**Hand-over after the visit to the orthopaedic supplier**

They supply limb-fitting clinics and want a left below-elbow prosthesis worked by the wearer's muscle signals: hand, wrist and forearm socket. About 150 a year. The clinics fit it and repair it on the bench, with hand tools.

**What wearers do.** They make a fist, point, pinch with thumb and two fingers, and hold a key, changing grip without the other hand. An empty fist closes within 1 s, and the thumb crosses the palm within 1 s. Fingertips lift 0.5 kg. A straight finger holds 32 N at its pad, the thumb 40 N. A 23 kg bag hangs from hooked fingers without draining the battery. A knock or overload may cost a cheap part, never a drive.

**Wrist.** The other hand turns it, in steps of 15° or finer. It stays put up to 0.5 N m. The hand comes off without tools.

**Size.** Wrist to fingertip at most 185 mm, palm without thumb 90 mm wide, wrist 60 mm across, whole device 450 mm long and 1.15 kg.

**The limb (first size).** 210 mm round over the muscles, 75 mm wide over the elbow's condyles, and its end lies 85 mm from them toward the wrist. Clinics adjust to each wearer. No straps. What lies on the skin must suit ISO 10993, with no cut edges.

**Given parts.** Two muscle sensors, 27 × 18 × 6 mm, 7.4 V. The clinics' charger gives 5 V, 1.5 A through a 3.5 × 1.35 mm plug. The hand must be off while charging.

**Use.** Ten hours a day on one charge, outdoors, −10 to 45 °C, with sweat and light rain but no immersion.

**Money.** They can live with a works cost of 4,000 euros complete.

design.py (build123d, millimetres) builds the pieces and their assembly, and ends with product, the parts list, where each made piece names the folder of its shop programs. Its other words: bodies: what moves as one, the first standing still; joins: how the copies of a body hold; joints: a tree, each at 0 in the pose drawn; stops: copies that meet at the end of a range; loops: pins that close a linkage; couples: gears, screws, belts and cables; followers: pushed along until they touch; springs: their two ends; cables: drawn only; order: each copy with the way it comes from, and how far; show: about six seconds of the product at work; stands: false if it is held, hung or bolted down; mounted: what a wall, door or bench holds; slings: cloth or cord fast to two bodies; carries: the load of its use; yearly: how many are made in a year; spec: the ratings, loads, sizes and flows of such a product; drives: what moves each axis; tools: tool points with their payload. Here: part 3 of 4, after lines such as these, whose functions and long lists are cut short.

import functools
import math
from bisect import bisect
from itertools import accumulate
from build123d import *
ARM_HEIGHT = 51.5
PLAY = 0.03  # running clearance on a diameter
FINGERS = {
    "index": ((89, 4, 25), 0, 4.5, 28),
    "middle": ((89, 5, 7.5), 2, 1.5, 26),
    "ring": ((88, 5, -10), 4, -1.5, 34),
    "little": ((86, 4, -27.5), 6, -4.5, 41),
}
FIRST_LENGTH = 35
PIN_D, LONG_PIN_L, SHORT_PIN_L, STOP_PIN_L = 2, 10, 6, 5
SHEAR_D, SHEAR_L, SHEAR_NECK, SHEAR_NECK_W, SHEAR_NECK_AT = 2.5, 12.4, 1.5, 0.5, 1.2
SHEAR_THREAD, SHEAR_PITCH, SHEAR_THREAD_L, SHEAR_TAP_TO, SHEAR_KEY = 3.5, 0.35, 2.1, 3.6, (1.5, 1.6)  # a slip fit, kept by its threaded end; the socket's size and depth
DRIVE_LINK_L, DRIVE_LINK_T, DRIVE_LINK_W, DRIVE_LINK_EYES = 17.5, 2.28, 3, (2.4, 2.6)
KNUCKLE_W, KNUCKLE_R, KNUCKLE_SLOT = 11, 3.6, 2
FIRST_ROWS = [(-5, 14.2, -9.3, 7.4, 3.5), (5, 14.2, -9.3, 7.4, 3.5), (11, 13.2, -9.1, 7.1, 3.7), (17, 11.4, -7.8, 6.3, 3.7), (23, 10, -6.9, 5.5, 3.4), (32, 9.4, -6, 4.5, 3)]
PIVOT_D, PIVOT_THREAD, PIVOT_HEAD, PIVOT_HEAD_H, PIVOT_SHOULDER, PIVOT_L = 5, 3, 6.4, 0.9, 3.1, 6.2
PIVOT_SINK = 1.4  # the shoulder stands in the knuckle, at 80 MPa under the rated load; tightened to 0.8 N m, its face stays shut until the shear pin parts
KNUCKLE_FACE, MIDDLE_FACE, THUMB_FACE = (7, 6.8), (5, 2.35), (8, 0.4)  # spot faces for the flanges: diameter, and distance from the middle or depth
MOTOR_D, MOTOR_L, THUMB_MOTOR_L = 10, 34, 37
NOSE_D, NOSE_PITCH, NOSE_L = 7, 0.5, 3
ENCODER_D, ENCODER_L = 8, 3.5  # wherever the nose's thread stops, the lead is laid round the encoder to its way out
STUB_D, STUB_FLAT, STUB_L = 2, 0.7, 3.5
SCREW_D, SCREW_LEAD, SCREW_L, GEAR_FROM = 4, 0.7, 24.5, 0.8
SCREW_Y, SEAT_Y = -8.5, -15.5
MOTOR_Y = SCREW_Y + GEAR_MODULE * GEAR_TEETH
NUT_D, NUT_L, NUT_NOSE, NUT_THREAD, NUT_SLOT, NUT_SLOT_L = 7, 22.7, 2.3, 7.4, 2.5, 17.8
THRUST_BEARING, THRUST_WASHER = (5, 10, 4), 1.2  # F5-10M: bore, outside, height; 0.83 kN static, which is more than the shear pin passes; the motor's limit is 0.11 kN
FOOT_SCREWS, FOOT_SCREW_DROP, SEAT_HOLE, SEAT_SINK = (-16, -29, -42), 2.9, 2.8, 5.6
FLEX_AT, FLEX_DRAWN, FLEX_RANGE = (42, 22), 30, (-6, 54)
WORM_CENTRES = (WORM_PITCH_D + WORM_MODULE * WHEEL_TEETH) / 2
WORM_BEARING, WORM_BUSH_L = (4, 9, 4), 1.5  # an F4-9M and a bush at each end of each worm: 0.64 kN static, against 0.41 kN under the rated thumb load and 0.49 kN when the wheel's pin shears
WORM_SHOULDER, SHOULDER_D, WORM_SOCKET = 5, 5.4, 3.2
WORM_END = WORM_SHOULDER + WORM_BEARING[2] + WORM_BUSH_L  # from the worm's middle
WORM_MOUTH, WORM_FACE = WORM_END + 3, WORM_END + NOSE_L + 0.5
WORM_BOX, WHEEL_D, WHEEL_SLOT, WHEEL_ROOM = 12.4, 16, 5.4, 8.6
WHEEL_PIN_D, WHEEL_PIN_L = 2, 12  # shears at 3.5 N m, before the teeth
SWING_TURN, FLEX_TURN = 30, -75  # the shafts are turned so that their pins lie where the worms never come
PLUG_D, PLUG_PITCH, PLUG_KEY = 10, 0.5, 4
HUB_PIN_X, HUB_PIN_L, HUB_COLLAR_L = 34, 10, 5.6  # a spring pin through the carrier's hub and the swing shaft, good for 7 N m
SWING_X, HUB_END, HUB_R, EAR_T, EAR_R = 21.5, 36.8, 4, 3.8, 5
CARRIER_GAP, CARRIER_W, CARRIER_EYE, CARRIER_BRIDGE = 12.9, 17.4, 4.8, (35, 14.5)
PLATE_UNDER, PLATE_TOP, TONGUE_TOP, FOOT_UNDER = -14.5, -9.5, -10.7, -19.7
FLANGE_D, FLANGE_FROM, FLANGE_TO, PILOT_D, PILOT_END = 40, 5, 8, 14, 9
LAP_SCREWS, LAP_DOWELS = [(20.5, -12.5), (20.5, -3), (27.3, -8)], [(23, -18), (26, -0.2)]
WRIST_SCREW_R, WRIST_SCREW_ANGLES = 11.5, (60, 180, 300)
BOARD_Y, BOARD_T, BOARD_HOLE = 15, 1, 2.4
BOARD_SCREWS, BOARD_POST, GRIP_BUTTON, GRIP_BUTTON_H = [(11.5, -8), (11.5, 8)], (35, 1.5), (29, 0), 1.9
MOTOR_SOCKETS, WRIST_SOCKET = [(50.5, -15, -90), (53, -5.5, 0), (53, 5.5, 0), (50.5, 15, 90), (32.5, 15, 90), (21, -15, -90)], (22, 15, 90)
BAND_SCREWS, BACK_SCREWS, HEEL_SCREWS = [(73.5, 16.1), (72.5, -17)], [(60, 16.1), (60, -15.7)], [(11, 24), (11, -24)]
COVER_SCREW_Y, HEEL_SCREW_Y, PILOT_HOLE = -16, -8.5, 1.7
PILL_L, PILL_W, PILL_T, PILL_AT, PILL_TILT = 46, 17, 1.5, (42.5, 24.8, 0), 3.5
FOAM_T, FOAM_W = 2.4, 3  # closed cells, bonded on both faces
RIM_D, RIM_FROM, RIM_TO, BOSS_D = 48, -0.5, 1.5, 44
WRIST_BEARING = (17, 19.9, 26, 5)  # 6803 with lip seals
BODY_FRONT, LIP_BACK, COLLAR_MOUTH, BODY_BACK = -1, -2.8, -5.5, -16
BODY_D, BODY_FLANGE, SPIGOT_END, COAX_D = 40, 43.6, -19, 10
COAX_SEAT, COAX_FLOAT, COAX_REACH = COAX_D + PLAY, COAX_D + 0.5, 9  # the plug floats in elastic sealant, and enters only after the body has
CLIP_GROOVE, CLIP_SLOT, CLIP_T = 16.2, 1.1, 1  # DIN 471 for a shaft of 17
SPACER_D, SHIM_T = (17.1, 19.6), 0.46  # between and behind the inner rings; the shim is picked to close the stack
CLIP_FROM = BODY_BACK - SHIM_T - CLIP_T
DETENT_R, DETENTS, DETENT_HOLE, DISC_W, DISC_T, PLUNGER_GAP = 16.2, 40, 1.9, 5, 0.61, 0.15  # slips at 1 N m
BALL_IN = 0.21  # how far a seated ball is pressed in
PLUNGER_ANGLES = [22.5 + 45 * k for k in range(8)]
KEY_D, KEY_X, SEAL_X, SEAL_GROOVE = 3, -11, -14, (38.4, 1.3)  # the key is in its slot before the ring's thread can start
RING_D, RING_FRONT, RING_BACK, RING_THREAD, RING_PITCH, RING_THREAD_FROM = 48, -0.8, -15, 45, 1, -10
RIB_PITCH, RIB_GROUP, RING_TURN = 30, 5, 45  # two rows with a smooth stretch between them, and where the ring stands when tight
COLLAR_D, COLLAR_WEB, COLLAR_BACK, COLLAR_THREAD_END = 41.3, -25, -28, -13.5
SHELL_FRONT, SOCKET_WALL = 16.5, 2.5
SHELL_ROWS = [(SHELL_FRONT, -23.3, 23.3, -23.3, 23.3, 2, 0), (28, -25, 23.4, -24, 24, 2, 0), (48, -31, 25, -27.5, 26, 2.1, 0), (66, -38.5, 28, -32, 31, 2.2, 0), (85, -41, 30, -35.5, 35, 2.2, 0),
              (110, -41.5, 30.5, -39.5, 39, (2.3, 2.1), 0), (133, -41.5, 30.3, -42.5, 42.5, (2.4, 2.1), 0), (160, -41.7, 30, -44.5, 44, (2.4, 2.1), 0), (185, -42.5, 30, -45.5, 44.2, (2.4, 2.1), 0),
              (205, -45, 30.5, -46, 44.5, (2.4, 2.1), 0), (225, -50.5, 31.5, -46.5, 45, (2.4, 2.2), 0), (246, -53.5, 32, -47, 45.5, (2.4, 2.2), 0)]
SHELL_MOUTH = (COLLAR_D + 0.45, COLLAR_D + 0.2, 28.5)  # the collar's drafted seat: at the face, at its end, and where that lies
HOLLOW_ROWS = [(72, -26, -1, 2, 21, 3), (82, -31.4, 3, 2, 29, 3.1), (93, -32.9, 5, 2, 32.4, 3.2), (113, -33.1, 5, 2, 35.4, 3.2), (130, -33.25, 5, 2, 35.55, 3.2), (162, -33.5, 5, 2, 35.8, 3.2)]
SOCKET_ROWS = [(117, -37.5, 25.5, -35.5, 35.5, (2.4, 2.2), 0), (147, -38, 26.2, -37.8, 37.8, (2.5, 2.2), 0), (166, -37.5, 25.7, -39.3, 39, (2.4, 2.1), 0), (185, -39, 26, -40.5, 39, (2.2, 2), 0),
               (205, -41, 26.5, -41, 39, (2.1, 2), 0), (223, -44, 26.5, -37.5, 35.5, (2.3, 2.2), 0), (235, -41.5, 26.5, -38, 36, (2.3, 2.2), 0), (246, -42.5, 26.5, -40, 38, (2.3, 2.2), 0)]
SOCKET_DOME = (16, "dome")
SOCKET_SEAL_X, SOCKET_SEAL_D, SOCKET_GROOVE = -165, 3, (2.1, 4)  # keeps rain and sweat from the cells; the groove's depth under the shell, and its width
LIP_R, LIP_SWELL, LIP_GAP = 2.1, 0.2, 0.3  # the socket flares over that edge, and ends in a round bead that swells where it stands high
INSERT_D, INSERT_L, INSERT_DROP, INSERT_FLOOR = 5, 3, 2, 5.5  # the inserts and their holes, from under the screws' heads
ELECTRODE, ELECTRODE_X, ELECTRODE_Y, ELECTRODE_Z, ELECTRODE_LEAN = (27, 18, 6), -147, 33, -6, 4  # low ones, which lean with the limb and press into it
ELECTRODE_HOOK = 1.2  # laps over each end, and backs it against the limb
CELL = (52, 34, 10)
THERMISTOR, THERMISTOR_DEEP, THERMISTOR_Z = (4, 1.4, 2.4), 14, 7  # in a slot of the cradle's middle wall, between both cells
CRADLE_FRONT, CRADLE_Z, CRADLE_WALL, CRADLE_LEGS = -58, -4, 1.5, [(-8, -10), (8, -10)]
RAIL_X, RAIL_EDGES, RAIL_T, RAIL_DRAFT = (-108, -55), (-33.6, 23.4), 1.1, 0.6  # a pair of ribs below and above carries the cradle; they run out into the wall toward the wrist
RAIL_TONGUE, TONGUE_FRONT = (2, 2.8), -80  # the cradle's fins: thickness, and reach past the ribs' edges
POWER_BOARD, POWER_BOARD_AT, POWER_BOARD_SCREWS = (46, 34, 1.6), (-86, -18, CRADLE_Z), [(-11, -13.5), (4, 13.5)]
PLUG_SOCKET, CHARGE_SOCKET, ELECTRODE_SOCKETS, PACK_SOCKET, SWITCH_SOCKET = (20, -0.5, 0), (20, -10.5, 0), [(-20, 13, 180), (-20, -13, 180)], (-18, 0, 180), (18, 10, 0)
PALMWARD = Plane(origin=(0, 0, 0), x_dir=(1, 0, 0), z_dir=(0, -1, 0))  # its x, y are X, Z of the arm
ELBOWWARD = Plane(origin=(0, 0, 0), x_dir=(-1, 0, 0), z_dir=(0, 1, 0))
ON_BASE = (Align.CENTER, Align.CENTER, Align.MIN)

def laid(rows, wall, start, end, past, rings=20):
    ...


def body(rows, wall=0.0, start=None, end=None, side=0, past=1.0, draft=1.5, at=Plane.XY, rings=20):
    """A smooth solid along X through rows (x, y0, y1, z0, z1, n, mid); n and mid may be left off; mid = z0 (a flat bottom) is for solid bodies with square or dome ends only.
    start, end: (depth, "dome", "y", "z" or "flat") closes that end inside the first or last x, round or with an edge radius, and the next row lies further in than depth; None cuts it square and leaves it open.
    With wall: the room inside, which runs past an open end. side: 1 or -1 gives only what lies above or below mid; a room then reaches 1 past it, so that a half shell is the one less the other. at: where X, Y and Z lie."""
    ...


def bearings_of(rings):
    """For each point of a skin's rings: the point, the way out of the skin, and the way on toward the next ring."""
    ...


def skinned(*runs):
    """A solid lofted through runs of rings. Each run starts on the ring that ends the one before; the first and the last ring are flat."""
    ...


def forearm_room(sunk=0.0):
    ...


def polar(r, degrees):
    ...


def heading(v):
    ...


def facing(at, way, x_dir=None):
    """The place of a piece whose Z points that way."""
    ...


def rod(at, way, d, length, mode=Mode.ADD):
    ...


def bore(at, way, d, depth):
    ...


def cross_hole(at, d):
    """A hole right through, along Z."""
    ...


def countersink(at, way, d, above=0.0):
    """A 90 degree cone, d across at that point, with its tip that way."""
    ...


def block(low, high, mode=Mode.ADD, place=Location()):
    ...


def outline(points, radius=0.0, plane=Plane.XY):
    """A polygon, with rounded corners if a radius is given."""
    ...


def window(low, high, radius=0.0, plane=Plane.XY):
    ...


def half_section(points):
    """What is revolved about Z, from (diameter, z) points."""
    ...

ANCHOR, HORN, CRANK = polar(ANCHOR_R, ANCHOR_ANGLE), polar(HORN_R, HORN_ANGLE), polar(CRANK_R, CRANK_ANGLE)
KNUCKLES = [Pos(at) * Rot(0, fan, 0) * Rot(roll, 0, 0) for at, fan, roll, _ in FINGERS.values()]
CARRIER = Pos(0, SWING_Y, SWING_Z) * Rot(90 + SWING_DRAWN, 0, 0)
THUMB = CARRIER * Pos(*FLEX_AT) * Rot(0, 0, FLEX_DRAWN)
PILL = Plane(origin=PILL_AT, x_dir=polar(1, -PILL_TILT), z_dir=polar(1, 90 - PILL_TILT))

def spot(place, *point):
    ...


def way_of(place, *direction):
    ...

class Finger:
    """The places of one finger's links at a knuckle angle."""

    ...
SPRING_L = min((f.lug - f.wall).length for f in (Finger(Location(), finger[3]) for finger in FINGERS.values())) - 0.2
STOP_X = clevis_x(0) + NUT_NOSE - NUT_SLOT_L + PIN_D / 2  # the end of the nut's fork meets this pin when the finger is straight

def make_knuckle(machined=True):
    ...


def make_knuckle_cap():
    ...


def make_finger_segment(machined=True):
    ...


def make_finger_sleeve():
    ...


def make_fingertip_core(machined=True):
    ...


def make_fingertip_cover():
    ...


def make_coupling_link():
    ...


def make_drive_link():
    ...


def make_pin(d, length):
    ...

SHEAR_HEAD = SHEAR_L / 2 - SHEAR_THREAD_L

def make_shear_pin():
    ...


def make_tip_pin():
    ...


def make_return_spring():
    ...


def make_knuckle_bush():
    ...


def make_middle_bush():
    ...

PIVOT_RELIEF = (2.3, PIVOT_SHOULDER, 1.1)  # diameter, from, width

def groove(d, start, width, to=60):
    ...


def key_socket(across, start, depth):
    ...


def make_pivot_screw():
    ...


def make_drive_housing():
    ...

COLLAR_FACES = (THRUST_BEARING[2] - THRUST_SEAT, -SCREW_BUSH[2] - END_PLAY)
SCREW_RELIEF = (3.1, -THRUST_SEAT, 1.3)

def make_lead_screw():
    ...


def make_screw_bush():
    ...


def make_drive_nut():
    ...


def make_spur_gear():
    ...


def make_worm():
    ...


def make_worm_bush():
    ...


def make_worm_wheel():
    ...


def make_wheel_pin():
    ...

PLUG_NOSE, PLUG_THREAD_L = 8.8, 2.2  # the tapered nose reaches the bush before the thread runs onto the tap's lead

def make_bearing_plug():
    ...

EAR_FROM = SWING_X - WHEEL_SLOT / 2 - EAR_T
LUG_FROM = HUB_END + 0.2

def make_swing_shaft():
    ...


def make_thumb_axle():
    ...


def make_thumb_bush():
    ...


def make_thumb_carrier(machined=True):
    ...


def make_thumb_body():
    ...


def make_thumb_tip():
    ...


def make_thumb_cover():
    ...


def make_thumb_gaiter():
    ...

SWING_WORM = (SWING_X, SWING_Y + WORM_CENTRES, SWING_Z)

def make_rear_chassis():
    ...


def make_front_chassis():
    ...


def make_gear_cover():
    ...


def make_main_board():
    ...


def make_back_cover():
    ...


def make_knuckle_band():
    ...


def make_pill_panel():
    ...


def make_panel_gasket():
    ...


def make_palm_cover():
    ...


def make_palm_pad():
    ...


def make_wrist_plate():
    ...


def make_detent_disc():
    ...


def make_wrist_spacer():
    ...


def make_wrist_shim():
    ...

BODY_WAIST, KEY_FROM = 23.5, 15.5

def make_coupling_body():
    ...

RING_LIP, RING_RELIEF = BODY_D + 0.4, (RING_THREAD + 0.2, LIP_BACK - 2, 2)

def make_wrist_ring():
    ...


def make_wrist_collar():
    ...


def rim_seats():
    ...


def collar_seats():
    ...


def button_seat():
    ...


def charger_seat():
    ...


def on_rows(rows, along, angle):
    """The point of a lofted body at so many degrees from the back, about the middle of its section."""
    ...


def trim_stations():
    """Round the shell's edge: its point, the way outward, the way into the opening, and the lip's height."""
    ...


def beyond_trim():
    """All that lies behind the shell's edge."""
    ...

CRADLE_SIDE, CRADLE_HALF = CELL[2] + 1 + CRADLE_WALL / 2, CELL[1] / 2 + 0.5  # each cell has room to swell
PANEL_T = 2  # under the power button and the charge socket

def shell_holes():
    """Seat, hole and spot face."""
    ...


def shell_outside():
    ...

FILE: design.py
def shell_inside():
    """The room, with the cradle's rails and a flat for each panel nut."""
    slit = lambda x: RAIL_TONGUE[0] / 2 + 0.2 + (TONGUE_FRONT - x) * math.tan(math.radians(RAIL_DRAFT))
    flank = lambda x: 2 * slit(RAIL_X[0]) + RAIL_T - slit(x)
    with BuildPart(mode=Mode.PRIVATE) as room:
        add(forearm_room())
        add(body(HOLLOW_ROWS, draft=0, at=ELBOWWARD, rings=30))
        block((COLLAR_BACK, -30, -30), (0, 30, 30), Mode.SUBTRACT)
        for edge in RAIL_EDGES:
            crest = Plane.XY.offset(edge).rotated((0, math.copysign(RAIL_DRAFT, edge), 0))
            for side in (1, -1):
                rib = [*((x, side * slit(x)) for x in RAIL_X), *((x, side * flank(x)) for x in RAIL_X[::-1])]
                extrude(outline(rib, plane=crest), math.copysign(10, edge), mode=Mode.SUBTRACT)
        for seat, nut in ((button_seat(), 22), (charger_seat(), 13)):
            panel = Plane(seat).offset(-PANEL_T)  # its y runs toward the elbow
            extrude(window((-nut / 2, -nut / 2), (nut / 2, nut / 2 + 14), nut / 2 - 0.5, panel), -4)
            extrude(window((-nut / 2 - 2, -20), (nut / 2 + 2, nut / 2), 4, panel), 5, mode=Mode.SUBTRACT)
    return room.part


def shell_mouth():
    face, end, to = SHELL_MOUTH
    return Solid.make_cone(face / 2, end / 2, to - SHELL_FRONT, Plane(origin=(-SHELL_FRONT, 0, 0), z_dir=(-1, 0, 0)))


def make_forearm_shell():
    with BuildPart() as shell:
        add(shell_outside())
        for room in (beyond_trim(), shell_inside(), shell_mouth()):
            add(room, mode=Mode.SUBTRACT)
        for seat, hole, _ in shell_holes():
            bore(seat.position, way_of(seat, 0, 0, -1), hole, 4)
    return shell.part


ELECTRODES = [facing((ELECTRODE_X, side * ELECTRODE_Y, ELECTRODE_Z), polar(1, side * (90 - ELECTRODE_LEAN)), polar(1, -side * ELECTRODE_LEAN)) for side in (1, -1)]


def seal_outline(sunk):
    """The shell's inside at the seal, made so much smaller all round."""
    return (forearm_room(sunk) & Face.make_rect(200, 200, Plane.YZ.offset(SOCKET_SEAL_X))).face()


@functools.cache
def socket_rings():
    """The outside and the inside, each as three runs of rings: wall, flare and half of the lip's bead."""
    rows, shell_rows, seams = laid(SOCKET_ROWS, SOCKET_WALL / 2, SOCKET_DOME, None, 0, 30), laid(SHELL_ROWS, 0, None, None, 0, 30), []
    dome, steps = [row[0] for row in rows if row[0] < SOCKET_ROWS[1][0]], 6

    def under(point):
        middle = (on_rows(shell_rows, -point.X, 90) + on_rows(shell_rows, -point.X, -90)) / 2
        return -point.X, heading(Plane.YZ.to_local_coords(point - middle))

    lips = [LIP_R + LIP_SWELL * high for *_, high in trim_stations()]
    for (edge, out, onward, high), lip in zip(trim_stations(), lips):
        depth = (edge - on_rows(rows, *under(edge))).dot(out)
        along, angle = under(edge - onward * (0.8 * depth))
        root, knee = on_rows(rows, along, angle), on_rows(rows, *under(edge + onward * (0.2 * depth + 0.45 * (high + 1))))
        bead = edge + onward * (lip + LIP_GAP) + out * (high - lip)
        wall = [on_rows(rows, x, angle) for x in (*dome[:-1], *(dome[-1] + (along - dome[-1]) * k / steps for k in range(steps)))]
        seams.append([*wall, *(root * (1 - t) ** 2 + knee * (2 * t * (1 - t)) + bead * t**2 for t in (k / steps for k in range(steps + 1)))])
    middle, flare = bearings_of(list(zip(*seams))), len(wall)
    half = lambda k, lip: SOCKET_WALL / 2 + (lip - SOCKET_WALL / 2) * math.sin(math.pi / 2 * max(k - flare, 0) / steps) ** 3

    def runs(side):
        skin = [[point + (out if k else Vector(1, 0, 0)) * (side * half(k, lip)) for (point, out, _), lip in zip(ring, lips)] for k, ring in enumerate(middle)]
        bead = [[point + (out * (side * way.X) + onward * way.Y) * lip for (point, out, onward), lip in zip(middle[-1], lips)] for way in (polar(1, 30 * k) for k in range(4))]
        return skin[:flare + 1], skin[flare::2], bead

    return runs(1), runs(-1)


def socket_fittings():
    """What stands on the socket's outside: the seal's groove, the electrodes' frames with their hooks, and a pad for each rim screw."""
    (depth, width), (length, _, thickness) = SOCKET_GROOVE, ELECTRODE
    with BuildPart(mode=Mode.PRIVATE) as fittings:
        for seat in rim_seats():
            rod(seat.position, way_of(seat, 0, 0, -1), 2 * INSERT_D, 12)
        add(forearm_room(0.25), mode=Mode.INTERSECT)
        extrude(seal_outline(0.35), width / 2 + 1.5, both=True)
        for place in ELECTRODES:
            with BuildSketch(Plane(place)):
                RectangleRounded(ELECTRODE[0] + 4, ELECTRODE[1] + 4, 5)
            extrude(amount=thickness - 1.6)
            block((-length / 2 - 1.8, -2.5, 0), (length / 2 + 1.8, 2.5, thickness + 1.1), place=place)
        extrude(seal_outline(0) - seal_outline(depth), width / 2, both=True, mode=Mode.SUBTRACT)
        add(body(SOCKET_ROWS, SOCKET_WALL / 2, SOCKET_DOME, draft=0, at=ELBOWWARD), mode=Mode.SUBTRACT)
    return fittings.part


def electrode_pocket(place):
    """Through the wall, and open between the hooks."""
    length, width, thickness = ELECTRODE
    with BuildPart(mode=Mode.PRIVATE) as pocket:
        with BuildSketch(Plane(place)):
            RectangleRounded(length + 0.2, width + 0.2, 3.1)
        extrude(amount=thickness, both=True)
        block((ELECTRODE_HOOK - length / 2, -4, 0), (length / 2 - ELECTRODE_HOOK, 4, thickness + 2), place=place)
    return pocket.part


def make_inner_socket():
    outside, inside = socket_rings()
    with BuildPart() as socket:
        add(skinned(*outside, *(run[::-1] for run in inside[::-1])))
        add(socket_fittings())
        for place in ELECTRODES:
            add(electrode_pocket(place), mode=Mode.SUBTRACT)
        for seat in rim_seats():  # blind, so that no metal lies on the skin
            bore(seat.position, way_of(seat, 0, 0, -1), INSERT_D, INSERT_FLOOR)
    return socket.part


CELL_CATCH, CATCH_HALF = [(14, 2.5), (14, 1), (12, 0), (-0.3, 0), (-0.3, -0.8), (-1.3, -0.8), (-4, 1.2), (-4, 2.5)], 5  # from the cell's rear outer edge
POWER_BOARD_PLACE = facing(POWER_BOARD_AT, (0, -1, 0), (1, 0, 0))


def make_cell_cradle():
    back, wall = CRADLE_FRONT - CELL[0], CRADLE_WALL
    with BuildPart() as cradle:
        extrude(window((-CRADLE_SIDE - wall, CRADLE_Z - CRADLE_HALF - wall), (CRADLE_SIDE + wall, CRADLE_Z + CRADLE_HALF + wall), 3, Plane.YZ.offset(back)), CELL[0] + wall)
        for low, high in ((wall / 2, CRADLE_SIDE), (-CRADLE_SIDE, -wall / 2)):
            extrude(window((low, CRADLE_Z - CRADLE_HALF), (high, CRADLE_Z + CRADLE_HALF), 1.5, Plane.YZ.offset(back)), CELL[0], mode=Mode.SUBTRACT)
        for side in (1, -1):  # a tongue in each outer wall lies flat on the cell, and hooks behind it
            for slit in (-CATCH_HALF - 1, CATCH_HALF):
                extrude(window((back, side * CRADLE_SIDE), (back + 22, side * (CRADLE_SIDE + wall)), plane=Plane.XY.offset(CRADLE_Z + slit)), 1, mode=Mode.SUBTRACT)
            extrude(outline([(back + x, side * (wall / 2 + CELL[2] + y)) for x, y in CELL_CATCH], plane=Plane.XY.offset(CRADLE_Z)), CATCH_HALF, both=True)
        extrude(outline([(back - 4, -0.3), (back - 4, 0.3), (back - 2, wall / 2), (back, wall / 2), (back, -wall / 2), (back - 2, -wall / 2)], plane=Plane.XY.offset(CRADLE_Z)), 9, both=True)  # leads the cells in
        block((back, -wall, THERMISTOR_Z - THERMISTOR[2] / 2 - 0.1), (back + THERMISTOR_DEEP, wall, THERMISTOR_Z + THERMISTOR[2] / 2 + 0.1), Mode.SUBTRACT)
        for side, edge in zip((-1, 1), RAIL_EDGES):
            foot, top = CRADLE_Z + side * (CRADLE_HALF + wall), edge + side * RAIL_TONGUE[1]
            extrude(outline([(RAIL_X[0], foot), (RAIL_X[0], top), (TONGUE_FRONT, top), (CRADLE_FRONT, foot)], plane=PALMWARD), RAIL_TONGUE[0] / 2, both=True)
        for y, z in CRADLE_LEGS:
            rod((COLLAR_BACK, y, z), (-1, 0, 0), 7, COLLAR_BACK - CRADLE_FRONT - wall)
            bore((COLLAR_BACK, y, z), (-1, 0, 0), PILOT_HOLE, 11)
        block((CRADLE_FRONT + wall, CRADLE_LEGS[0][0] + 3, CRADLE_LEGS[0][1] - 1), (COLLAR_BACK, CRADLE_LEGS[1][0] - 3, CRADLE_LEGS[0][1] + 1))
        for screw in POWER_BOARD_SCREWS:
            at = spot(POWER_BOARD_PLACE, *screw)
            rod(at, (0, 1, 0), 5, -POWER_BOARD_AT[1] - CRADLE_SIDE - 1)
            bore(at, (0, 1, 0), PILOT_HOLE, 5.4)  # blind, so that no screw reaches a cell
    return cradle.part


def make_power_board():
    with BuildPart() as board:
        Box(*POWER_BOARD, align=ON_BASE)
        for screw in POWER_BOARD_SCREWS:
            cross_hole(screw, BOARD_HOLE)
        for (x, y, mouth), across in ((SWITCH_SOCKET, 0), (PACK_SOCKET, -2.35), (PACK_SOCKET, 2.35)):  # for the sockets' pegs
            cross_hole(polar(0.3, mouth) + (x, y + across), 3)
    return board.part


# ---- Bought parts

def make_screw(d, length, head, key):
    """head: (diameter, z) points from the shank to the top."""
    top = head[-1][1]
    with BuildPart() as screw:
        revolve(half_section([(0, -length), (0.76 * d, -length), (d, 0.12 * d - length), *head, (0, top)]), Axis.Z)
        key_socket(key, top, -0.4 * d)
    return screw.part


def make_cap_screw(d, length, head, key):
    return make_screw(d, length, [(d, 0), (head, 0), (head, 0.9 * d), (head - 0.16 * d, d)], key)


def make_countersunk_screw(d, length, key):
    return make_screw(d, length, [(d, -0.62 * d), (2.24 * d, 0)], key)


def make_button_screw(d, length, key):
    return make_screw(d, length, [(d, 0), (1.89 * d, 0), (1.89 * d, 0.08 * d), (1.72 * d, 0.22 * d), (1.3 * d, 0.43 * d), (0.77 * d, 0.55 * d)], key)


def make_tapping_screw(length):
    with BuildPart() as screw:
        revolve(half_section([(0, -length), (0.4, -length), (2.2, 1.76 - length), (2.2, 0), (4.2, 0), (4.2, 1.06), (2.8, 1.83), (0, 1.83)]), Axis.Z)
        with Locations((0, 0, 1.83)):
            Box(2.2, 0.5, 2, mode=Mode.SUBTRACT)
            Box(0.5, 2.2, 2, mode=Mode.SUBTRACT)
    return screw.part


def make_tube(inside, outside, length):
    with BuildPart() as tube:
        Cylinder(outside / 2, length, align=ON_BASE)
        Hole(inside / 2)
    return tube.part


def make_thrust_shaft_washer(inside, outside, height):
    """With the balls and their cage."""
    return make_tube(inside, outside - 0.2, height - THRUST_WASHER)


def make_thrust_housing_washer(inside, outside, height):
    return Pos(0, 0, height - THRUST_WASHER) * make_tube(inside + 0.2, outside, THRUST_WASHER)


def make_spring_pin(d, length):
    with BuildPart() as pin:
        revolve(half_section([(0.6 * d, 0), (0.8 * d, 0), (d, 0.45), (d, length - 0.45), (0.8 * d, length), (0.6 * d, length)]), Axis.Z)
        block((-0.06 * d, 0, 0), (0.06 * d, d, length), Mode.SUBTRACT)
    return pin.part


def make_insert():
    with BuildPart() as insert:
        rod((0, 0, 0), (0, 0, -1), 5, INSERT_L)
        Hole(2)
    return insert.part


def make_gearmotor(length):
    """Planetary head, coreless motor and encoder, behind a threaded nose."""
    with BuildPart() as motor:
        rod((0, 0, 0), (0, 0, -1), MOTOR_D, length)
        rod((0, 0, 0), (0, 0, 1), NOSE_D, NOSE_L)
        groove(ENCODER_D, -length, ENCODER_L)
        groove(MOTOR_D - 0.4, 21.5 - length, 0.3)
        bore((0, 0, NOSE_L), (0, 0, -1), STUB_D + PLAY, NOSE_L + 5)
    return motor.part


def make_gearmotor_shaft():
    with BuildPart() as shaft:
        rod((0, 0, -5), (0, 0, 1), STUB_D, 5 + NOSE_L + STUB_L)
        block((STUB_FLAT, -2, NOSE_L + 0.3), (2, 2, 10), Mode.SUBTRACT)
    return shaft.part


def make_ball_plunger_body():
    with BuildPart() as plunger:
        rod((0, 0, 0), (0, 0, -1), 4, 9)
        chamfer(plunger.edges().filter_by(GeomType.CIRCLE), 0.32)
        bore((0, 0, 0), (0, 0, -1), 2.47, 0.15)  # rolled in, keeps the ball
        bore((0, 0, -0.15), (0, 0, -1), 2.6, 5.4)
        block((-4, -0.3, -9), (4, 0.3, -8.3), Mode.SUBTRACT)
    return plunger.part


def make_ball_plunger_ball():
    with BuildPart() as ball:
        with Locations((0, 0, -0.45)):
            Sphere(1.25)
    return ball.part


def make_circlip():
    inner = CLIP_GROOVE / 2
    with BuildPart() as clip:
        with BuildSketch():
            with Locations((0, 0.46)):
                Circle(inner + 1.84)
            with Locations((-3.35, -0.6 * inner), (3.35, -0.6 * inner)):
                Rectangle(3.4, inner + 3.8, align=(Align.CENTER, Align.MAX))
            Circle(inner + 3.8, mode=Mode.INTERSECT)
            Circle(inner, mode=Mode.SUBTRACT)
            Rectangle(3.3, 2 * inner, align=(Align.CENTER, Align.MAX), mode=Mode.SUBTRACT)
            with Locations((-3.35, -9.6), (3.35, -9.6)):
                Circle(0.85, mode=Mode.SUBTRACT)
        extrude(amount=CLIP_T)
    return clip.part


def make_o_ring():
    with BuildPart() as ring:
        Torus(SEAL_GROOVE[0] / 2 + 0.4, 0.5)
    return ring.part


def make_socket_seal():
    path = seal_outline(SOCKET_GROOVE[0] + 0.1 - SOCKET_SEAL_D / 2).outer_wire()
    with BuildPart() as cord:
        with BuildSketch(Plane(origin=path @ 0, x_dir=(1, 0, 0), z_dir=path % 0)):
            Circle(SOCKET_SEAL_D / 2)
        sweep(path=path)
    return cord.part


def make_coaxial_plug():
    tip = SPIGOT_END + COAX_REACH
    with BuildPart() as plug:
        revolve(half_section([(0, tip), (3, tip), (4, tip - 0.8), (4, SPIGOT_END - 0.5), (COAX_D, SPIGOT_END - 0.5), (COAX_D, COLLAR_WEB + 2), (14, COLLAR_WEB + 2), (14, COLLAR_WEB), (COAX_D, COLLAR_WEB), (COAX_D, COLLAR_BACK - 1), (0, COLLAR_BACK - 1)]), Axis.Z)
        for band in (1, 2, 3):  # between the four contact bands
            groove(3.8, tip - 0.8 - 2 * band, 0.5)
    return plug.part


def make_coaxial_socket():
    with BuildPart() as socket:
        rod((0, 0, SPIGOT_END), (0, 0, 1), COAX_D, 20)
        bore((0, 0, SPIGOT_END), (0, 0, 1), 4.05, COAX_REACH + 0.5)
        countersink((0, 0, SPIGOT_END), (0, 0, 1), 5.2)
    return socket.part


def make_panel_nut(d, across, height):
    with BuildPart() as nut:
        with BuildSketch(Plane.XY.offset(-2)):
            RegularPolygon(across / 2, 6, major_radius=False)
            Circle(d / 2, mode=Mode.SUBTRACT)
        extrude(amount=-height)
    return nut.part


def make_power_switch():
    with BuildPart() as switch:
        revolve(half_section([(12.2, 2), (16.4, 2), (18, 1.2), (18, 0), (16, 0), (16, -8), (14, -8), (14, -13), (0, -13), (0, -2.1), (12.2, -2.1)]), Axis.Z)
        with Locations((-4, 0, -15), (4, 0, -15)):
            Box(0.5, 2.8, 4)
    return switch.part


def make_power_button():
    with BuildPart() as button:
        rod((0, 0, -0.5), (0, 0, 1), 12, 2.6)
        fillet(button.edges().sort_by(Axis.Z)[-1], 0.25)
    return button.part


def make_charge_socket():
    with BuildPart() as socket:
        revolve(half_section([(3.9, 1.5), (9.2, 1.5), (10.2, 1), (10.2, 0), (8, 0), (8, -12), (0, -12), (0, 0.5), (1.3, 0.5), (1.3, -7.5), (3.9, -7.5)]), Axis.Z)
        with Locations((0, 0, -14.5), (0, -2.6, -14.5), (0, 2.6, -14.5)):
            Box(1.6, 0.3, 5)
    return socket.part


def make_flat_connector(ways):
    """Hirose DF52 socket with its keyed plug; the lead leaves toward +x."""
    with BuildPart() as connector:
        block((-1.7, -0.4 * ways - 1.1, 0), (1.7, 0.4 * ways + 1.1, 1.75))
        block((1.7, -0.4 * ways - 0.4, 0.2), (2.6, 0.4 * ways + 0.4, 1.6))
    return connector.part


def make_power_connector(ways):
    """Molex Micro-Fit side-entry socket with its keyed plug; the lead leaves toward +x."""
    with BuildPart() as connector:
        Box(9.9, 3 * ways + 3.65, 4.4, align=ON_BASE)
        block((0, -1.5 * ways - 0.4, 0.2), (11.5, 1.5 * ways + 0.4, 4.2))
        block((1, -1.5, 4), (10, 1.5, 5.4))  # latch
    return connector.part


def make_cell():
    with BuildPart() as cell:
        Box(*CELL, align=(Align.MAX, Align.CENTER, Align.MIN))
        fillet(cell.edges().filter_by(Axis.X), 3)
    return cell.part


def make_thermistor():
    with BuildPart() as bead:
        Box(*THERMISTOR, align=(Align.MAX, Align.CENTER, Align.CENTER))
        fillet(bead.edges(), 0.3)
    return bead.part


def make_electrode():
    with BuildPart() as electrode:
        with BuildSketch():
            RectangleRounded(*ELECTRODE[:2], 3)
        extrude(amount=ELECTRODE[2])
        with GridLocations(9, 0, 3, 1):  # skin contacts
            Box(4.5, 12, 1.6)
    return electrode.part


# ---- Places in the product

ARM = Pos(0, 0, ARM_HEIGHT) * Rot(0, 0, 180)
WRIST = ARM * Plane.YZ.location
DIGITS = [Finger(ARM * knuckle, finger[3]) for knuckle, finger in zip(KNUCKLES, FINGERS.values())]
SIDES = (Rot(0, 0, 0), Rot(180, 0, 0))
WORMS = [ARM * facing(SWING_WORM, (0, 0, -1), (0, -1, 0)), ARM * THUMB * facing((0, WORM_CENTRES, 0), (1, 0, 0), (0, -1, 0))]
SWING, FLEX = ARM * CARRIER * Plane.YZ.location, ARM * CARRIER * Pos(*FLEX_AT)
SWING_KEYED, FLEX_KEYED = SWING * Rot(0, 0, SWING_TURN), FLEX * Rot(0, 0, FLEX_TURN)
WHEELS = [SWING_KEYED * Pos(0, 0, SWING_X), FLEX_KEYED]
WORM_BEARINGS = [worm * side * Pos(0, 0, WORM_SHOULDER) for worm in WORMS for side in SIDES]
THRUST_BEARINGS = [f.screw * Pos(0, 0, COLLAR_FACES[0]) * SIDES[1] for f in DIGITS]
WRIST_BEARINGS = [WRIST * Pos(0, 0, z) for z in (BODY_FRONT - WRIST_BEARING[3], BODY_BACK)]
MOTORS = [f.motor for f in DIGITS] + [worm * Pos(0, 0, WORM_FACE) * SIDES[1] for worm in WORMS]
PLUNGERS = [WRIST * Pos(polar(DETENT_R, angle)) * Pos(0, 0, RIM_FROM - PLUNGER_GAP) for angle in PLUNGER_ANGLES]
BUTTON, CHARGER = ARM * button_seat(), ARM * charger_seat()
MAIN_BOARD = ARM * facing((0, BOARD_Y, 0), (0, 1, 0), (1, 0, 0))
FOREARM_BOARD = ARM * POWER_BOARD_PLACE
CELL_BACK = CRADLE_FRONT - CELL[0]
BEAD = ARM * Pos(CELL_BACK + THERMISTOR_DEEP, 0, THERMISTOR_Z)


def on_main_board(x, y, turn):
    return MAIN_BOARD * Pos(x, y, BOARD_T) * Rot(0, 0, turn)


def on_power_board(x, y, turn):
    return FOREARM_BOARD * Pos(x, y, POWER_BOARD[2]) * Rot(0, 0, turn)


def from_back(points, y):
    return [ARM * facing((x, y, z), (0, 1, 0)) for x, z in points]


def from_palm(points, y):
    return [ARM * facing((x, y, z), (0, -1, 0)) for x, z in points]


if __name__ == "__main__":
    knuckle, cap, first, sleeve, core, tip_cover = make_knuckle(), make_knuckle_cap(), make_finger_segment(), make_finger_sleeve(), make_fingertip_core(), make_fingertip_cover()
    link, drive_link, shear_pin, tip_pin, spring = make_coupling_link(), make_drive_link(), make_shear_pin(), make_tip_pin(), make_return_spring()
    pivot, knuckle_bush, middle_bush, thumb_bush = make_pivot_screw(), make_knuckle_bush(), make_middle_bush(), make_thumb_bush()
    housing, lead_screw, nut, gear = make_drive_housing(), make_lead_screw(), make_drive_nut(), make_spur_gear()
    motor, motor_shaft, worm, wheel, plug = make_gearmotor(MOTOR_L), make_gearmotor_shaft(), make_worm(), make_worm_wheel(), make_bearing_plug()
    worm_shaft_washer, worm_housing_washer, worm_bush = make_thrust_shaft_washer(*WORM_BEARING), make_thrust_housing_washer(*WORM_BEARING), make_worm_bush()
    wrist_inner, wrist_outer = make_tube(*WRIST_BEARING[:2], WRIST_BEARING[3]), make_tube(*WRIST_BEARING[1:])
    shaft_washer, housing_washer, screw_bush, wheel_pin = make_thrust_shaft_washer(*THRUST_BEARING), make_thrust_housing_washer(*THRUST_BEARING), make_screw_bush(), make_wheel_pin()
    long_pin, short_pin, stop_pin = make_pin(PIN_D, LONG_PIN_L), make_pin(PIN_D, SHORT_PIN_L), make_pin(PIN_D, STOP_PIN_L)
    foot_screw, lap_screw = make_countersunk_screw(2.5, 6, 1.5), make_countersunk_screw(3, 8, 2)
    wrist_screw, board_screw = make_cap_screw(3, 8, 5.5, 2.5), make_cap_screw(2, 6, 3.8, 1.5)
    collar_screw, rim_screw, insert = make_button_screw(2.5, 6, 1.5), make_button_screw(4, 5, 2.5), make_insert()
    cover_screw, short_screw = make_tapping_screw(13), make_tapping_screw(6.5)
    plunger, ball, cell, electrode = make_ball_plunger_body(), make_ball_plunger_ball(), make_cell(), make_electrode()
    motor_connector, wrist_connector, signal_connector = make_flat_connector(6), make_flat_connector(8), make_flat_connector(3)
    assembly = Compound(children=[
        ARM * make_forearm_shell(),  # Forearm shell-1
        ARM * make_inner_socket(),  # Inner socket-1
        ARM * make_socket_seal(),  # Socket seal-1
        *[ARM * seat * rim_screw for seat in rim_seats()],  # Rim screw
        *[ARM * seat * Pos(0, 0, -INSERT_DROP) * insert for seat in rim_seats()],  # Rim insert
        *[ARM * place * electrode for place in ELECTRODES],  # Electrode
        ARM * make_cell_cradle(),  # Cell cradle-1
        *[ARM * facing((CRADLE_FRONT, side * CRADLE_WALL / 2, CRADLE_Z), (0, side, 0), (1, 0, 0)) * cell for side in (1, -1)],  # Cell
        BEAD * make_thermistor(),  # Thermistor-1
        FOREARM_BOARD * make_power_board(),  # Power board-1
        *[FOREARM_BOARD * Pos(*at, POWER_BOARD[2]) * short_screw for at in POWER_BOARD_SCREWS],  # Short screw
        BUTTON * make_power_switch(),  # Power switch-1
        BUTTON * make_power_button(),  # Power button-1
        BUTTON * make_panel_nut(16, 18, 3),  # Switch nut-1
        CHARGER * make_charge_socket(),  # Charge socket-1
        CHARGER * make_panel_nut(8, 10, 2),  # Socket nut-1
        WRIST * make_wrist_collar(),  # Wrist collar-1
        *[ARM * seat * collar_screw for seat in collar_seats()],  # Collar screw
        WRIST * make_coaxial_plug(),  # Coaxial plug-1
        WRIST * make_coaxial_socket(),  # Coaxial socket-1
        WRIST * Rot(0, 0, RING_TURN) * make_wrist_ring(),  # Wrist ring-1
        WRIST * make_coupling_body(),  # Coupling body-1
        WRIST * Pos(0, 0, SEAL_X) * make_o_ring(),  # Wrist seal-1
        WRIST * facing((KEY_FROM, 0, KEY_X), (1, 0, 0)) * make_pin(KEY_D, 6),  # Key pin-1
        *[place * plunger for place in PLUNGERS],  # Ball plunger
        *[place * Pos(0, 0, -BALL_IN) * ball for place in PLUNGERS],  # Plunger ball
        *[place * wrist_inner for place in WRIST_BEARINGS],  # Wrist bearing inner ring
        *[place * wrist_outer for place in WRIST_BEARINGS],  # Wrist bearing outer ring
        WRIST * Pos(0, 0, BODY_BACK + WRIST_BEARING[3]) * make_wrist_spacer(),  # Wrist spacer-1
        WRIST * Pos(0, 0, BODY_BACK - SHIM_T) * make_wrist_shim(),  # Wrist shim-1
        WRIST * Pos(0, 0, CLIP_FROM) * make_circlip(),  # Circlip-1
        WRIST * make_wrist_plate(),  # Wrist plate-1
        WRIST * Pos(0, 0, RIM_FROM + DISC_T / 2) * Rot(0, 0, PLUNGER_ANGLES[0]) * make_detent_disc(),  # Detent disc-1
        *[WRIST * Pos(polar(WRIST_SCREW_R, angle)) * Pos(0, 0, FLANGE_TO) * wrist_screw for angle in WRIST_SCREW_ANGLES],  # Wrist screw
        ARM * make_rear_chassis(),  # Rear chassis-1
        ARM * make_front_chassis(),  # Front chassis-1
        *[place * lap_screw for place in from_back(LAP_SCREWS, TONGUE_TOP)],  # Chassis screw
        *[f.base * knuckle for f in DIGITS],  # Knuckle
        *[f.base * cap for f in DIGITS],  # Knuckle cap
        *[f.first * first for f in DIGITS],  # Finger segment
        *[f.first * sleeve for f in DIGITS],  # Finger sleeve
        *[f.tip * core for f in DIGITS],  # Fingertip core
        *[f.tip * tip_cover for f in DIGITS],  # Fingertip cover
        *[f.link * link for f in DIGITS],  # Coupling link
        *[f.drive_link * drive_link for f in DIGITS],  # Drive link
        *[f.drive_link * Pos(DRIVE_LINK_L, 0) * shear_pin for f in DIGITS],  # Shear pin
        *[facing((f.lug + f.wall) / 2, f.lug - f.wall) * Pos(0, 0, -SPRING_L / 2) * spring for f in DIGITS],  # Return spring
        *[f.base * side * Pos(0, 0, PIVOT_SINK - KNUCKLE_W / 2 - PIVOT_SHOULDER) * pivot for f in DIGITS for side in SIDES],  # Pivot screw
        *[f.first * side * Pos(0, 0, -KNUCKLE_FACE[1]) * knuckle_bush for f in DIGITS for side in SIDES],  # Knuckle bush
        *[f.first * Pos(FIRST_LENGTH, 0) * side * Pos(0, 0, -MIDDLE_FACE[1]) * middle_bush for f in DIGITS for side in SIDES],  # Middle bush
        *[f.base * Pos(ANCHOR) * Pos(0, 0, -LONG_PIN_L / 2) * long_pin for f in DIGITS],  # Anchor pin
        *[f.tip * Pos(at) * Pos(0, 0, -LONG_PIN_L / 2) * tip_pin for f in DIGITS for at in (Vector(), HORN)],  # Tip pin
        *[f.drive_link * Pos(0, 0, -SHORT_PIN_L / 2) * short_pin for f in DIGITS],  # Short pin
        *[place * short_pin for place in from_back(LAP_DOWELS, PLATE_UNDER - 3.5)],  # Short pin
        *[f.base * housing for f in DIGITS],  # Drive housing
        *[f.base * facing((STOP_X, SEAT_Y, 0), (0, 1, 0)) * stop_pin for f in DIGITS],  # Stop pin
        *[f.screw * SIDES[1] * screw_bush for f in DIGITS],  # Screw bush
        *[f.screw * lead_screw for f in DIGITS],  # Lead screw
        *[f.nut * nut for f in DIGITS],  # Drive nut
        *[f.screw * Pos(x, 0, GEAR_FROM) * gear for f in DIGITS for x in (0, MOTOR_Y - SCREW_Y)],  # Spur gear
        *[f.base * facing((x, SEAT_Y - FOOT_SCREW_DROP, 0), (0, -1, 0)) * foot_screw for f in DIGITS for x in FOOT_SCREWS],  # Seat screw
        *[place * worm_shaft_washer for place in WORM_BEARINGS],  # Worm thrust bearing shaft washer
        *[place * worm_housing_washer for place in WORM_BEARINGS],  # Worm thrust bearing housing washer
        *[place * shaft_washer for place in THRUST_BEARINGS],  # Thrust bearing shaft washer
        *[place * housing_washer for place in THRUST_BEARINGS],  # Thrust bearing housing washer
        *[place * motor for place in MOTORS[:4]],  # Gearmotor
        *[place * motor_shaft for place in MOTORS[:4]],  # Gearmotor shaft
        MOTORS[4] * motor,  # Swing gearmotor-1
        MOTORS[4] * motor_shaft,  # Swing gearmotor shaft-1
        MOTORS[5] * make_gearmotor(THUMB_MOTOR_L),  # Thumb gearmotor-1
        MOTORS[5] * motor_shaft,  # Thumb gearmotor shaft-1
        *[place * worm for place in WORMS],  # Worm
        *[place * Pos(0, 0, WORM_BEARING[2]) * worm_bush for place in WORM_BEARINGS],  # Worm bush
        *[place * Pos(0, 0, -WORM_MOUTH) * plug for place in WORMS],  # Bearing plug
        *[place * wheel for place in WHEELS],  # Worm wheel

        *[place * facing((0, -WHEEL_PIN_L / 2, 0), (0, 1, 0)) * wheel_pin for place in WHEELS],  # Wheel pin
        SWING_KEYED * Pos(0, 0, EAR_FROM) * make_swing_shaft(),  # Swing shaft-1
        SWING * Pos(0, 0, EAR_FROM + EAR_T - THUMB_FACE[1]) * SIDES[1] * thumb_bush,  # Thumb bush-1
        SWING * Pos(0, 0, LUG_FROM + THUMB_FACE[1]) * thumb_bush,  # Thumb bush-2
        *[FLEX * side * Pos(0, 0, THUMB_FACE[1] - WORM_BOX / 2) * thumb_bush for side in SIDES],  # Thumb bush
        FLEX_KEYED * Pos(0, 0, -CARRIER_W / 2) * make_thumb_axle(),  # Thumb axle-1
        ARM * CARRIER * make_thumb_carrier(),  # Thumb carrier-1
        ARM * CARRIER * Pos(HUB_PIN_X, 0, -HUB_PIN_L / 2) * make_spring_pin(PIN_D, HUB_PIN_L),  # Hub pin-1
        ARM * THUMB * make_thumb_body(),  # Thumb body-1
        ARM * THUMB * make_thumb_tip(),  # Thumb tip-1
        ARM * THUMB * make_thumb_cover(),  # Thumb cover-1
        ARM * CARRIER * make_thumb_gaiter(),  # Thumb gaiter-1
        ARM * make_gear_cover(),  # Gear cover-1
        MAIN_BOARD * make_main_board(),  # Main board-1
        *[place * board_screw for place in from_back(BOARD_SCREWS, BOARD_Y + BOARD_T)],  # Board screw
        *[place * short_screw for place in from_back([BOARD_POST], BOARD_Y + BOARD_T)],  # Short screw
        *[on_main_board(*at) * motor_connector for at in MOTOR_SOCKETS],  # Motor connector
        *[place * wrist_connector for place in (on_main_board(*WRIST_SOCKET), on_power_board(*PLUG_SOCKET))],  # Wrist connector
        *[on_power_board(*at) * signal_connector for at in ELECTRODE_SOCKETS],  # Signal connector
        on_power_board(*PACK_SOCKET) * make_power_connector(4),  # Pack connector-1
        on_power_board(*SWITCH_SOCKET) * make_power_connector(2),  # Power connector-1
        on_power_board(*CHARGE_SOCKET) * make_flat_connector(5),  # Charge connector-1
        ARM * make_back_cover(),  # Back cover-1
        ARM * make_knuckle_band(),  # Knuckle band-1
        ARM * PILL.location * make_pill_panel(),  # Pill panel-1
        ARM * PILL.location * Pos(0, 0, -PILL_T - FOAM_T / 2) * make_panel_gasket(),  # Panel gasket-1
        ARM * make_palm_cover(),  # Palm cover-1
        ARM * make_palm_pad(),  # Palm pad-1
        *[place * cover_screw for place in from_palm(BAND_SCREWS + BACK_SCREWS, COVER_SCREW_Y) + from_palm(HEEL_SCREWS, HEEL_SCREW_Y)],  # Cover screw
        *[WRIST * Pos(*leg, COLLAR_WEB) * cover_screw for leg in CRADLE_LEGS],  # Cover screw
    ])


# ---- The product

def made(folder, material, finish, *threads, **more):
    return {"folder": folder, "material": material, "finish": finish, **({"threads": list(threads)} if threads else {}), **more}


def thread(male, d, pitch, start, end):
    """start and end: points, or heights on the piece's Z."""
    point = lambda p: [0, 0, p] if isinstance(p, (int, float)) else list(p)
    return {"male": male, "d": d, "pitch": pitch, "from": point(start), "to": point(end)}


def worm_threads(middle, way):
    at = lambda s: Vector(middle) + Vector(way) * s
    return thread(False, NOSE_D, NOSE_PITCH, at(WORM_FACE), at(WORM_END)), thread(False, PLUG_D, PLUG_PITCH, at(-WORM_MOUTH), at(0.5 - WORM_END))


def copies(name, *numbers):
    return [f"{name}-{n}" for n in numbers]


def pair(name, n):
    return copies(name, 2 * n - 1, 2 * n)


def bearing(kind, n):
    return [f"{kind} bearing inner ring-{n}", f"{kind} bearing outer ring-{n}"]


def thrust_bearing(n, kind="Thrust"):
    return [f"{kind} bearing shaft washer-{n}", f"{kind} bearing housing washer-{n}"]


def joint(name, kind, on, moves, place, sense=1, **more):
    return {"name": name, "type": kind, "on": on, "moves": moves, "at": place.position, "axis": way_of(place, 0, 0, sense), **more}


def put(what, place=None, way=(0, 0, 1), travel=30, **more):
    return {"put": [what] if isinstance(what, str) else what, **({"from": way_of(place, *way), "travel": travel} if place is not None else {}), **more}


AL6, AL7, STAINLESS, CAST_STAINLESS, BRONZE, BRASS = "aluminium 6061-T6", "aluminium 7075-T6", "stainless steel 303", "stainless steel 316", "phosphor bronze", "brass C360"
SHAFT_STAINLESS, SPRING_STAINLESS, EPDM = "stainless steel 420", "stainless spring steel 301", "rubber EPDM"
MATT_BLACK, GLOSS_BLACK, BLACK_RUBBER, GREY_RUBBER = "#262828 plastic", "#0c0c0c paint", "#232424 rubber", "#8f908b rubber"
GEARMOTOR = "coreless gear motor 10 mm, 7.4 V, planetary gearbox {}:1, {} rpm, {} N m, magnetic encoder, suppression capacitor"
FAST_MOTOR, SWING_MOTOR, SLOW_MOTOR = GEARMOTOR.format(16, 1125, 0.02), GEARMOTOR.format(36, 500, 0.043), GEARMOTOR.format(64, 280, 0.067)
THRUST = "thrust ball bearing F5-10M, 5 x 10 x 4, grooved races, 0.83 kN static"
WORM_THRUST = "thrust ball bearing F4-9M, 4 x 9 x 4, grooved races, 0.64 kN static"
PLUNGER = "ball plunger M4 x 9, slot, steel, 4 to 9 N"
SWITCH = "short panel push button switch 16 mm, latching, flush, 6 A"
CHARGE = "sealed charging socket for a 3.5 x 1.35 plug, with break contact, M8 neck, 12 V 2 A"
COAX = "coaxial wrist connector (slip ring), 4 bands, 12 V 6 A"

PIECES = {
    "Forearm shell": made("forearm_shell", "PA6-GF30", "#191918 paint"),
    "Inner socket": made("inner_socket", "TPU", "#141414 plastic"),  # skin grade, 55 Shore D, from a polished mould
    "Cell cradle": made("cell_cradle", "PA12", "grey plastic"),
    "Power board": made("power_board", "FR4", "green"),
    "Wrist collar": made("wrist_collar", AL6, "#101010 anodised", thread(True, RING_THREAD, RING_PITCH, COLLAR_MOUTH, COLLAR_THREAD_END)),
    "Wrist ring": made("wrist_ring", AL6, "#101010 anodised", thread(False, RING_THREAD, RING_PITCH, RING_THREAD_FROM, RING_RELIEF[1])),
    "Coupling body": made("coupling_body", AL6, "aluminium"),
    "Wrist plate": made("wrist_plate", AL7, "aluminium"),
    "Wrist spacer": made("wrist_spacer", AL7, "aluminium"),
    "Wrist shim": made("wrist_shim", SPRING_STAINLESS, "stainless steel"),
    "Detent disc": made("detent_disc", SPRING_STAINLESS, "stainless steel"),
    "Rear chassis": made("rear_chassis", AL7, "aluminium", *worm_threads(SWING_WORM, (0, 0, -1))),
    "Front chassis": made("front_chassis", AL7, "aluminium"),
    "Knuckle": made("knuckle", CAST_STAINLESS, "polished stainless steel", thread(False, PIVOT_THREAD, 0.5, KNUCKLE_W / 2, -KNUCKLE_W / 2)),
    "Knuckle cap": made("knuckle_cap", "PA12", "black plastic"),
    "Finger segment": made("finger_segment", "aluminium A356", "aluminium", thread(False, SHEAR_THREAD, SHEAR_PITCH, CRANK + (0, 0, FIRST_ROWS[0][1] / 2), CRANK + (0, 0, SHEAR_TAP_TO))),  # aged to T6
    "Finger sleeve": made("finger_sleeve", "silicone", "#a2a39d rubber"),
    "Fingertip core": made("fingertip_core", "aluminium A356", "aluminium"),  # aged to T6
    "Fingertip cover": made("fingertip_cover", "silicone", GREY_RUBBER),
    "Coupling link": made("coupling_link", SPRING_STAINLESS, "stainless steel"),
    "Drive link": made("drive_link", "stainless steel 304", "stainless steel"),
    "Shear pin": made("shear_pin", BRASS, "brass", thread(True, SHEAR_THREAD, SHEAR_PITCH, SHEAR_HEAD, SHEAR_L / 2)),
    "Tip pin": made("tip_pin", SHAFT_STAINLESS, "stainless steel"),
    "Return spring": made("return_spring", SPRING_STAINLESS, "stainless steel"),
    "Pivot screw": made("pivot_screw", SHAFT_STAINLESS, "stainless steel", thread(True, PIVOT_THREAD, 0.5, PIVOT_L, sum(PIVOT_RELIEF[1:]))),
    "Knuckle bush": made("knuckle_bush", BRONZE, "bronze"),
    "Middle bush": made("middle_bush", BRONZE, "bronze"),
    "Thumb bush": made("thumb_bush", BRONZE, "bronze"),
    "Screw bush": made("screw_bush", BRONZE, "bronze"),
    "Worm bush": made("worm_bush", BRONZE, "bronze"),
    "Drive housing": made("drive_housing", AL7, "aluminium"),
    "Lead screw": made("lead_screw", STAINLESS, "stainless steel", thread(True, SCREW_D, SCREW_LEAD, -SCREW_L, SCREW_RELIEF[1])),
    "Drive nut": made("drive_nut", BRONZE, "bronze", thread(False, SCREW_D, SCREW_LEAD, NUT_NOSE - NUT_L, NUT_NOSE - NUT_L + NUT_THREAD)),
    "Spur gear": made("spur_gear", BRASS, "brass"),
    "Worm": made("worm", SHAFT_STAINLESS, "stainless steel"),
    "Worm wheel": made("worm_wheel", BRONZE, "bronze"),
    "Wheel pin": made("wheel_pin", BRASS, "brass"),
    "Bearing plug": made("bearing_plug", BRASS, "brass", thread(True, PLUG_D, PLUG_PITCH, 0, PLUG_THREAD_L)),
    "Swing shaft": made("swing_shaft", SHAFT_STAINLESS, "stainless steel"),
    "Thumb axle": made("thumb_axle", SHAFT_STAINLESS, "stainless steel"),
    "Thumb carrier": made("thumb_carrier", CAST_STAINLESS, "stainless steel"),
    "Thumb body": made("thumb_body", AL7, "aluminium", *worm_threads((0, WORM_CENTRES, 0), (1, 0, 0))),
    "Thumb tip": made("thumb_tip", "PA12", "grey plastic"),
    "Thumb cover": made("thumb_cover", EPDM, BLACK_RUBBER),
    "Thumb gaiter": made("thumb_gaiter", EPDM, BLACK_RUBBER),
    "Gear cover": made("gear_cover", "PA12", "grey plastic"),
    "Main board": made("main_board", "FR4", "green"),
    "Back cover": made("back_cover", "PA12", MATT_BLACK),
    "Knuckle band": made("knuckle_band", "PA12", GLOSS_BLACK),
    "Pill panel": made("pill_panel", "resin", GLOSS_BLACK),
    "Panel gasket": made("panel_gasket", "foam", BLACK_RUBBER),
    "Palm cover": made("palm_cover", "PA12", MATT_BLACK),
    "Palm pad": made("palm_pad", EPDM, BLACK_RUBBER),
    "Gearmotor": {"bought": FAST_MOTOR, "material": "steel", "finish": "nickel", "grams": 13, "threads": [thread(True, NOSE_D, NOSE_PITCH, 0, NOSE_L)]},
    "Gearmotor shaft": {"bought": FAST_MOTOR, "material": "steel", "finish": "steel", "grams": 0.3},
    "Swing gearmotor": {"bought": SWING_MOTOR, "material": "steel", "finish": "nickel", "grams": 13, "threads": [thread(True, NOSE_D, NOSE_PITCH, 0, NOSE_L)]},
    "Swing gearmotor shaft": {"bought": SWING_MOTOR, "material": "steel", "finish": "steel", "grams": 0.3},
    "Thumb gearmotor": {"bought": SLOW_MOTOR, "material": "steel", "finish": "nickel", "grams": 14, "threads": [thread(True, NOSE_D, NOSE_PITCH, 0, NOSE_L)]},
    "Thumb gearmotor shaft": {"bought": SLOW_MOTOR, "material": "steel", "finish": "steel", "grams": 0.3},
    "Ball plunger": {"bought": PLUNGER, "material": "mild steel", "finish": "blackened steel", "grams": 0.67, "threads": [thread(True, 4, 0.7, -9, 0)]},
    "Plunger ball": {"bought": PLUNGER, "material": "hardened steel", "finish": "hardened steel", "grams": 0.064},
    "Power switch": {"bought": SWITCH, "material": "stainless steel 304", "finish": "stainless steel", "grams": 8, "threads": [thread(True, 16, 1, 0, -8)]},
    "Power button": {"bought": SWITCH, "material": "stainless steel 304", "finish": "stainless steel", "grams": 2},
    "Switch nut": {"bought": "panel nut M16 x 1", "material": "brass", "finish": "nickel", "grams": 2, "threads": [thread(False, 16, 1, -2, -5)]},
    "Charge socket": {"bought": CHARGE, "material": "PA6-GF30", "finish": "black plastic", "grams": 1, "threads": [thread(True, 8, 0.75, 0, -12)]},
    "Socket nut": {"bought": "panel nut M8 x 0.75", "material": "brass", "finish": "nickel", "grams": 0.6, "threads": [thread(False, 8, 0.75, -2, -4)]},
    "Coaxial plug": {"bought": COAX, "material": "brass", "finish": "brass", "grams": 5},
    "Coaxial socket": {"bought": COAX, "material": "PBT-GF30", "finish": "black plastic", "grams": 4},
    "Cell": {"bought": "lithium pouch cell 103450, 3.7 V, 2 Ah, high rate, with 6 A protection board", "material": "cell in aluminium foil", "finish": "aluminium", "grams": 36},
    "Thermistor": {"bought": "NTC thermistor 103AT, 10 kOhm, B 3435, epoxy bead with two insulated leads", "material": "resin", "finish": "black plastic", "grams": 0.03},
    "Electrode": {"bought": "low-profile myoelectric sensor electrode with amplifier, 27 x 18 x 6, 7.4 V", "material": "ABS", "finish": "grey plastic", "grams": 4},
    "Circlip": {"bought": "shaft circlip DIN 471 17 x 1, groove 16.2 x 1.1", "material": "spring steel", "finish": "blackened spring steel", "grams": 0.83, "flexible": True},
    **{name: {"bought": f"Hirose DF52 socket with keyed plug, {ways} ways, 2 A", "material": "PBT-GF30", "finish": "beige plastic", "grams": 0.1}
       for name, ways in (("Motor connector", 6), ("Wrist connector", 8), ("Signal connector", 3), ("Charge connector", 5))},
    **{name: {"bought": f"Molex Micro-Fit socket with keyed plug, {ways} ways, 8.5 A", "material": "PA6", "finish": "black plastic", "grams": ways / 2} for name, ways in (("Power connector", 2), ("Pack connector", 4))},
    "Socket seal": {"bought": "EPDM sponge cord 3 mm, closed cells, joined to a ring", "material": "foam", "finish": "black rubber", "grams": 0.7},
    "Wrist seal": {"bought": "ORING 38x1"},
    "Wrist bearing inner ring": {"bought": "BEARING 6803"},
    "Wrist bearing outer ring": {"bought": "BEARING 6803"},
    **{f"{kind} bearing {part} washer": {"bought": size, "material": "hardened steel, 60 HRC", "finish": "ground steel", "grams": grams}
       for kind, size, masses in (("Thrust", THRUST, (0.8, 0.5)), ("Worm thrust", WORM_THRUST, (0.7, 0.45))) for part, grams in zip(("shaft", "housing"), masses)},
    "Hub pin": {"bought": "slotted spring pin ISO 8752 2 x 10, heavy duty, 2.82 kN", "material": "spring steel", "finish": "oiled spring steel", "grams": 0.146, "flexible": True},
    "Rim insert": {"bought": "INSERT M4x3"},
    **{name: {"bought": size, "finish": "stainless steel"} for name, size in {  # screws in metal go in with thread lock
        "Rim screw": "ISO7380 M4x5", "Collar screw": "ISO7380 M2.5x6", "Wrist screw": "ISO4762 M3x8", "Chassis screw": "ISO10642 M3x8", "Seat screw": "ISO10642 M2.5x6",
        "Board screw": "ISO4762 M2x6", "Cover screw": "TAPPING 2.2x13", "Short screw": "TAPPING 2.2x6.5",
        "Key pin": "ISO2338 3x6"}.items()},
    **{name: {"bought": f"hardened dowel pin {PIN_D} m6 x {length}, steel, ISO 8734", "material": "hardened steel, 60 HRC", "finish": "ground steel", "grams": length / 40}
       for name, length in (("Anchor pin", LONG_PIN_L), ("Short pin", SHORT_PIN_L), ("Stop pin", STOP_PIN_L))},
}

MAIN_PLUGS = [*copies("Motor connector", *range(1, 7)), "Wrist connector-1"]
POWER_PLUGS = ["Wrist connector-2", "Charge connector-1", *pair("Signal connector", 1), "Pack connector-1", "Power connector-1"]
BODIES = {
    "forearm": ["Forearm shell-1"],
    "button": ["Power button-1"],
    "hand": ["Wrist plate-1", "Detent disc-1", "Wrist spacer-1", "Wrist shim-1", "Circlip-1", "Coaxial socket-1", *pair("Wrist bearing inner ring", 1), "Rear chassis-1", "Front chassis-1", *copies("Wrist screw", 1, 2, 3), *copies("Chassis screw", 1, 2, 3),
             *pair("Short pin", 3), "Swing gearmotor-1", *pair("Worm thrust bearing housing washer", 1), *pair("Worm bush", 1), "Bearing plug-1", *pair("Thumb bush", 1), "Gear cover-1", "Main board-1", *pair("Board screw", 1), "Short screw-3",
             "Back cover-1", "Knuckle band-1", "Panel gasket-1", "Palm cover-1", "Palm pad-1", *copies("Cover screw", *range(1, 7)), *copies("Seat screw", *range(1, 13)), *MAIN_PLUGS],
    "grip key": ["Pill panel-1"],
    "swing worm": ["Worm-1", "Swing gearmotor shaft-1", *pair("Worm thrust bearing shaft washer", 1)],
    "thumb carrier": ["Thumb carrier-1", "Swing shaft-1", "Hub pin-1", "Thumb axle-1", *pair("Worm wheel", 1), *pair("Wheel pin", 1), "Thumb gaiter-1"],
    "thumb": ["Thumb body-1", "Thumb tip-1", "Thumb cover-1", "Thumb gearmotor-1", *pair("Worm thrust bearing housing washer", 2), *pair("Worm bush", 2), "Bearing plug-2", *pair("Thumb bush", 2)],
    "thumb worm": ["Worm-2", "Thumb gearmotor shaft-1", *pair("Worm thrust bearing shaft washer", 2)],
}
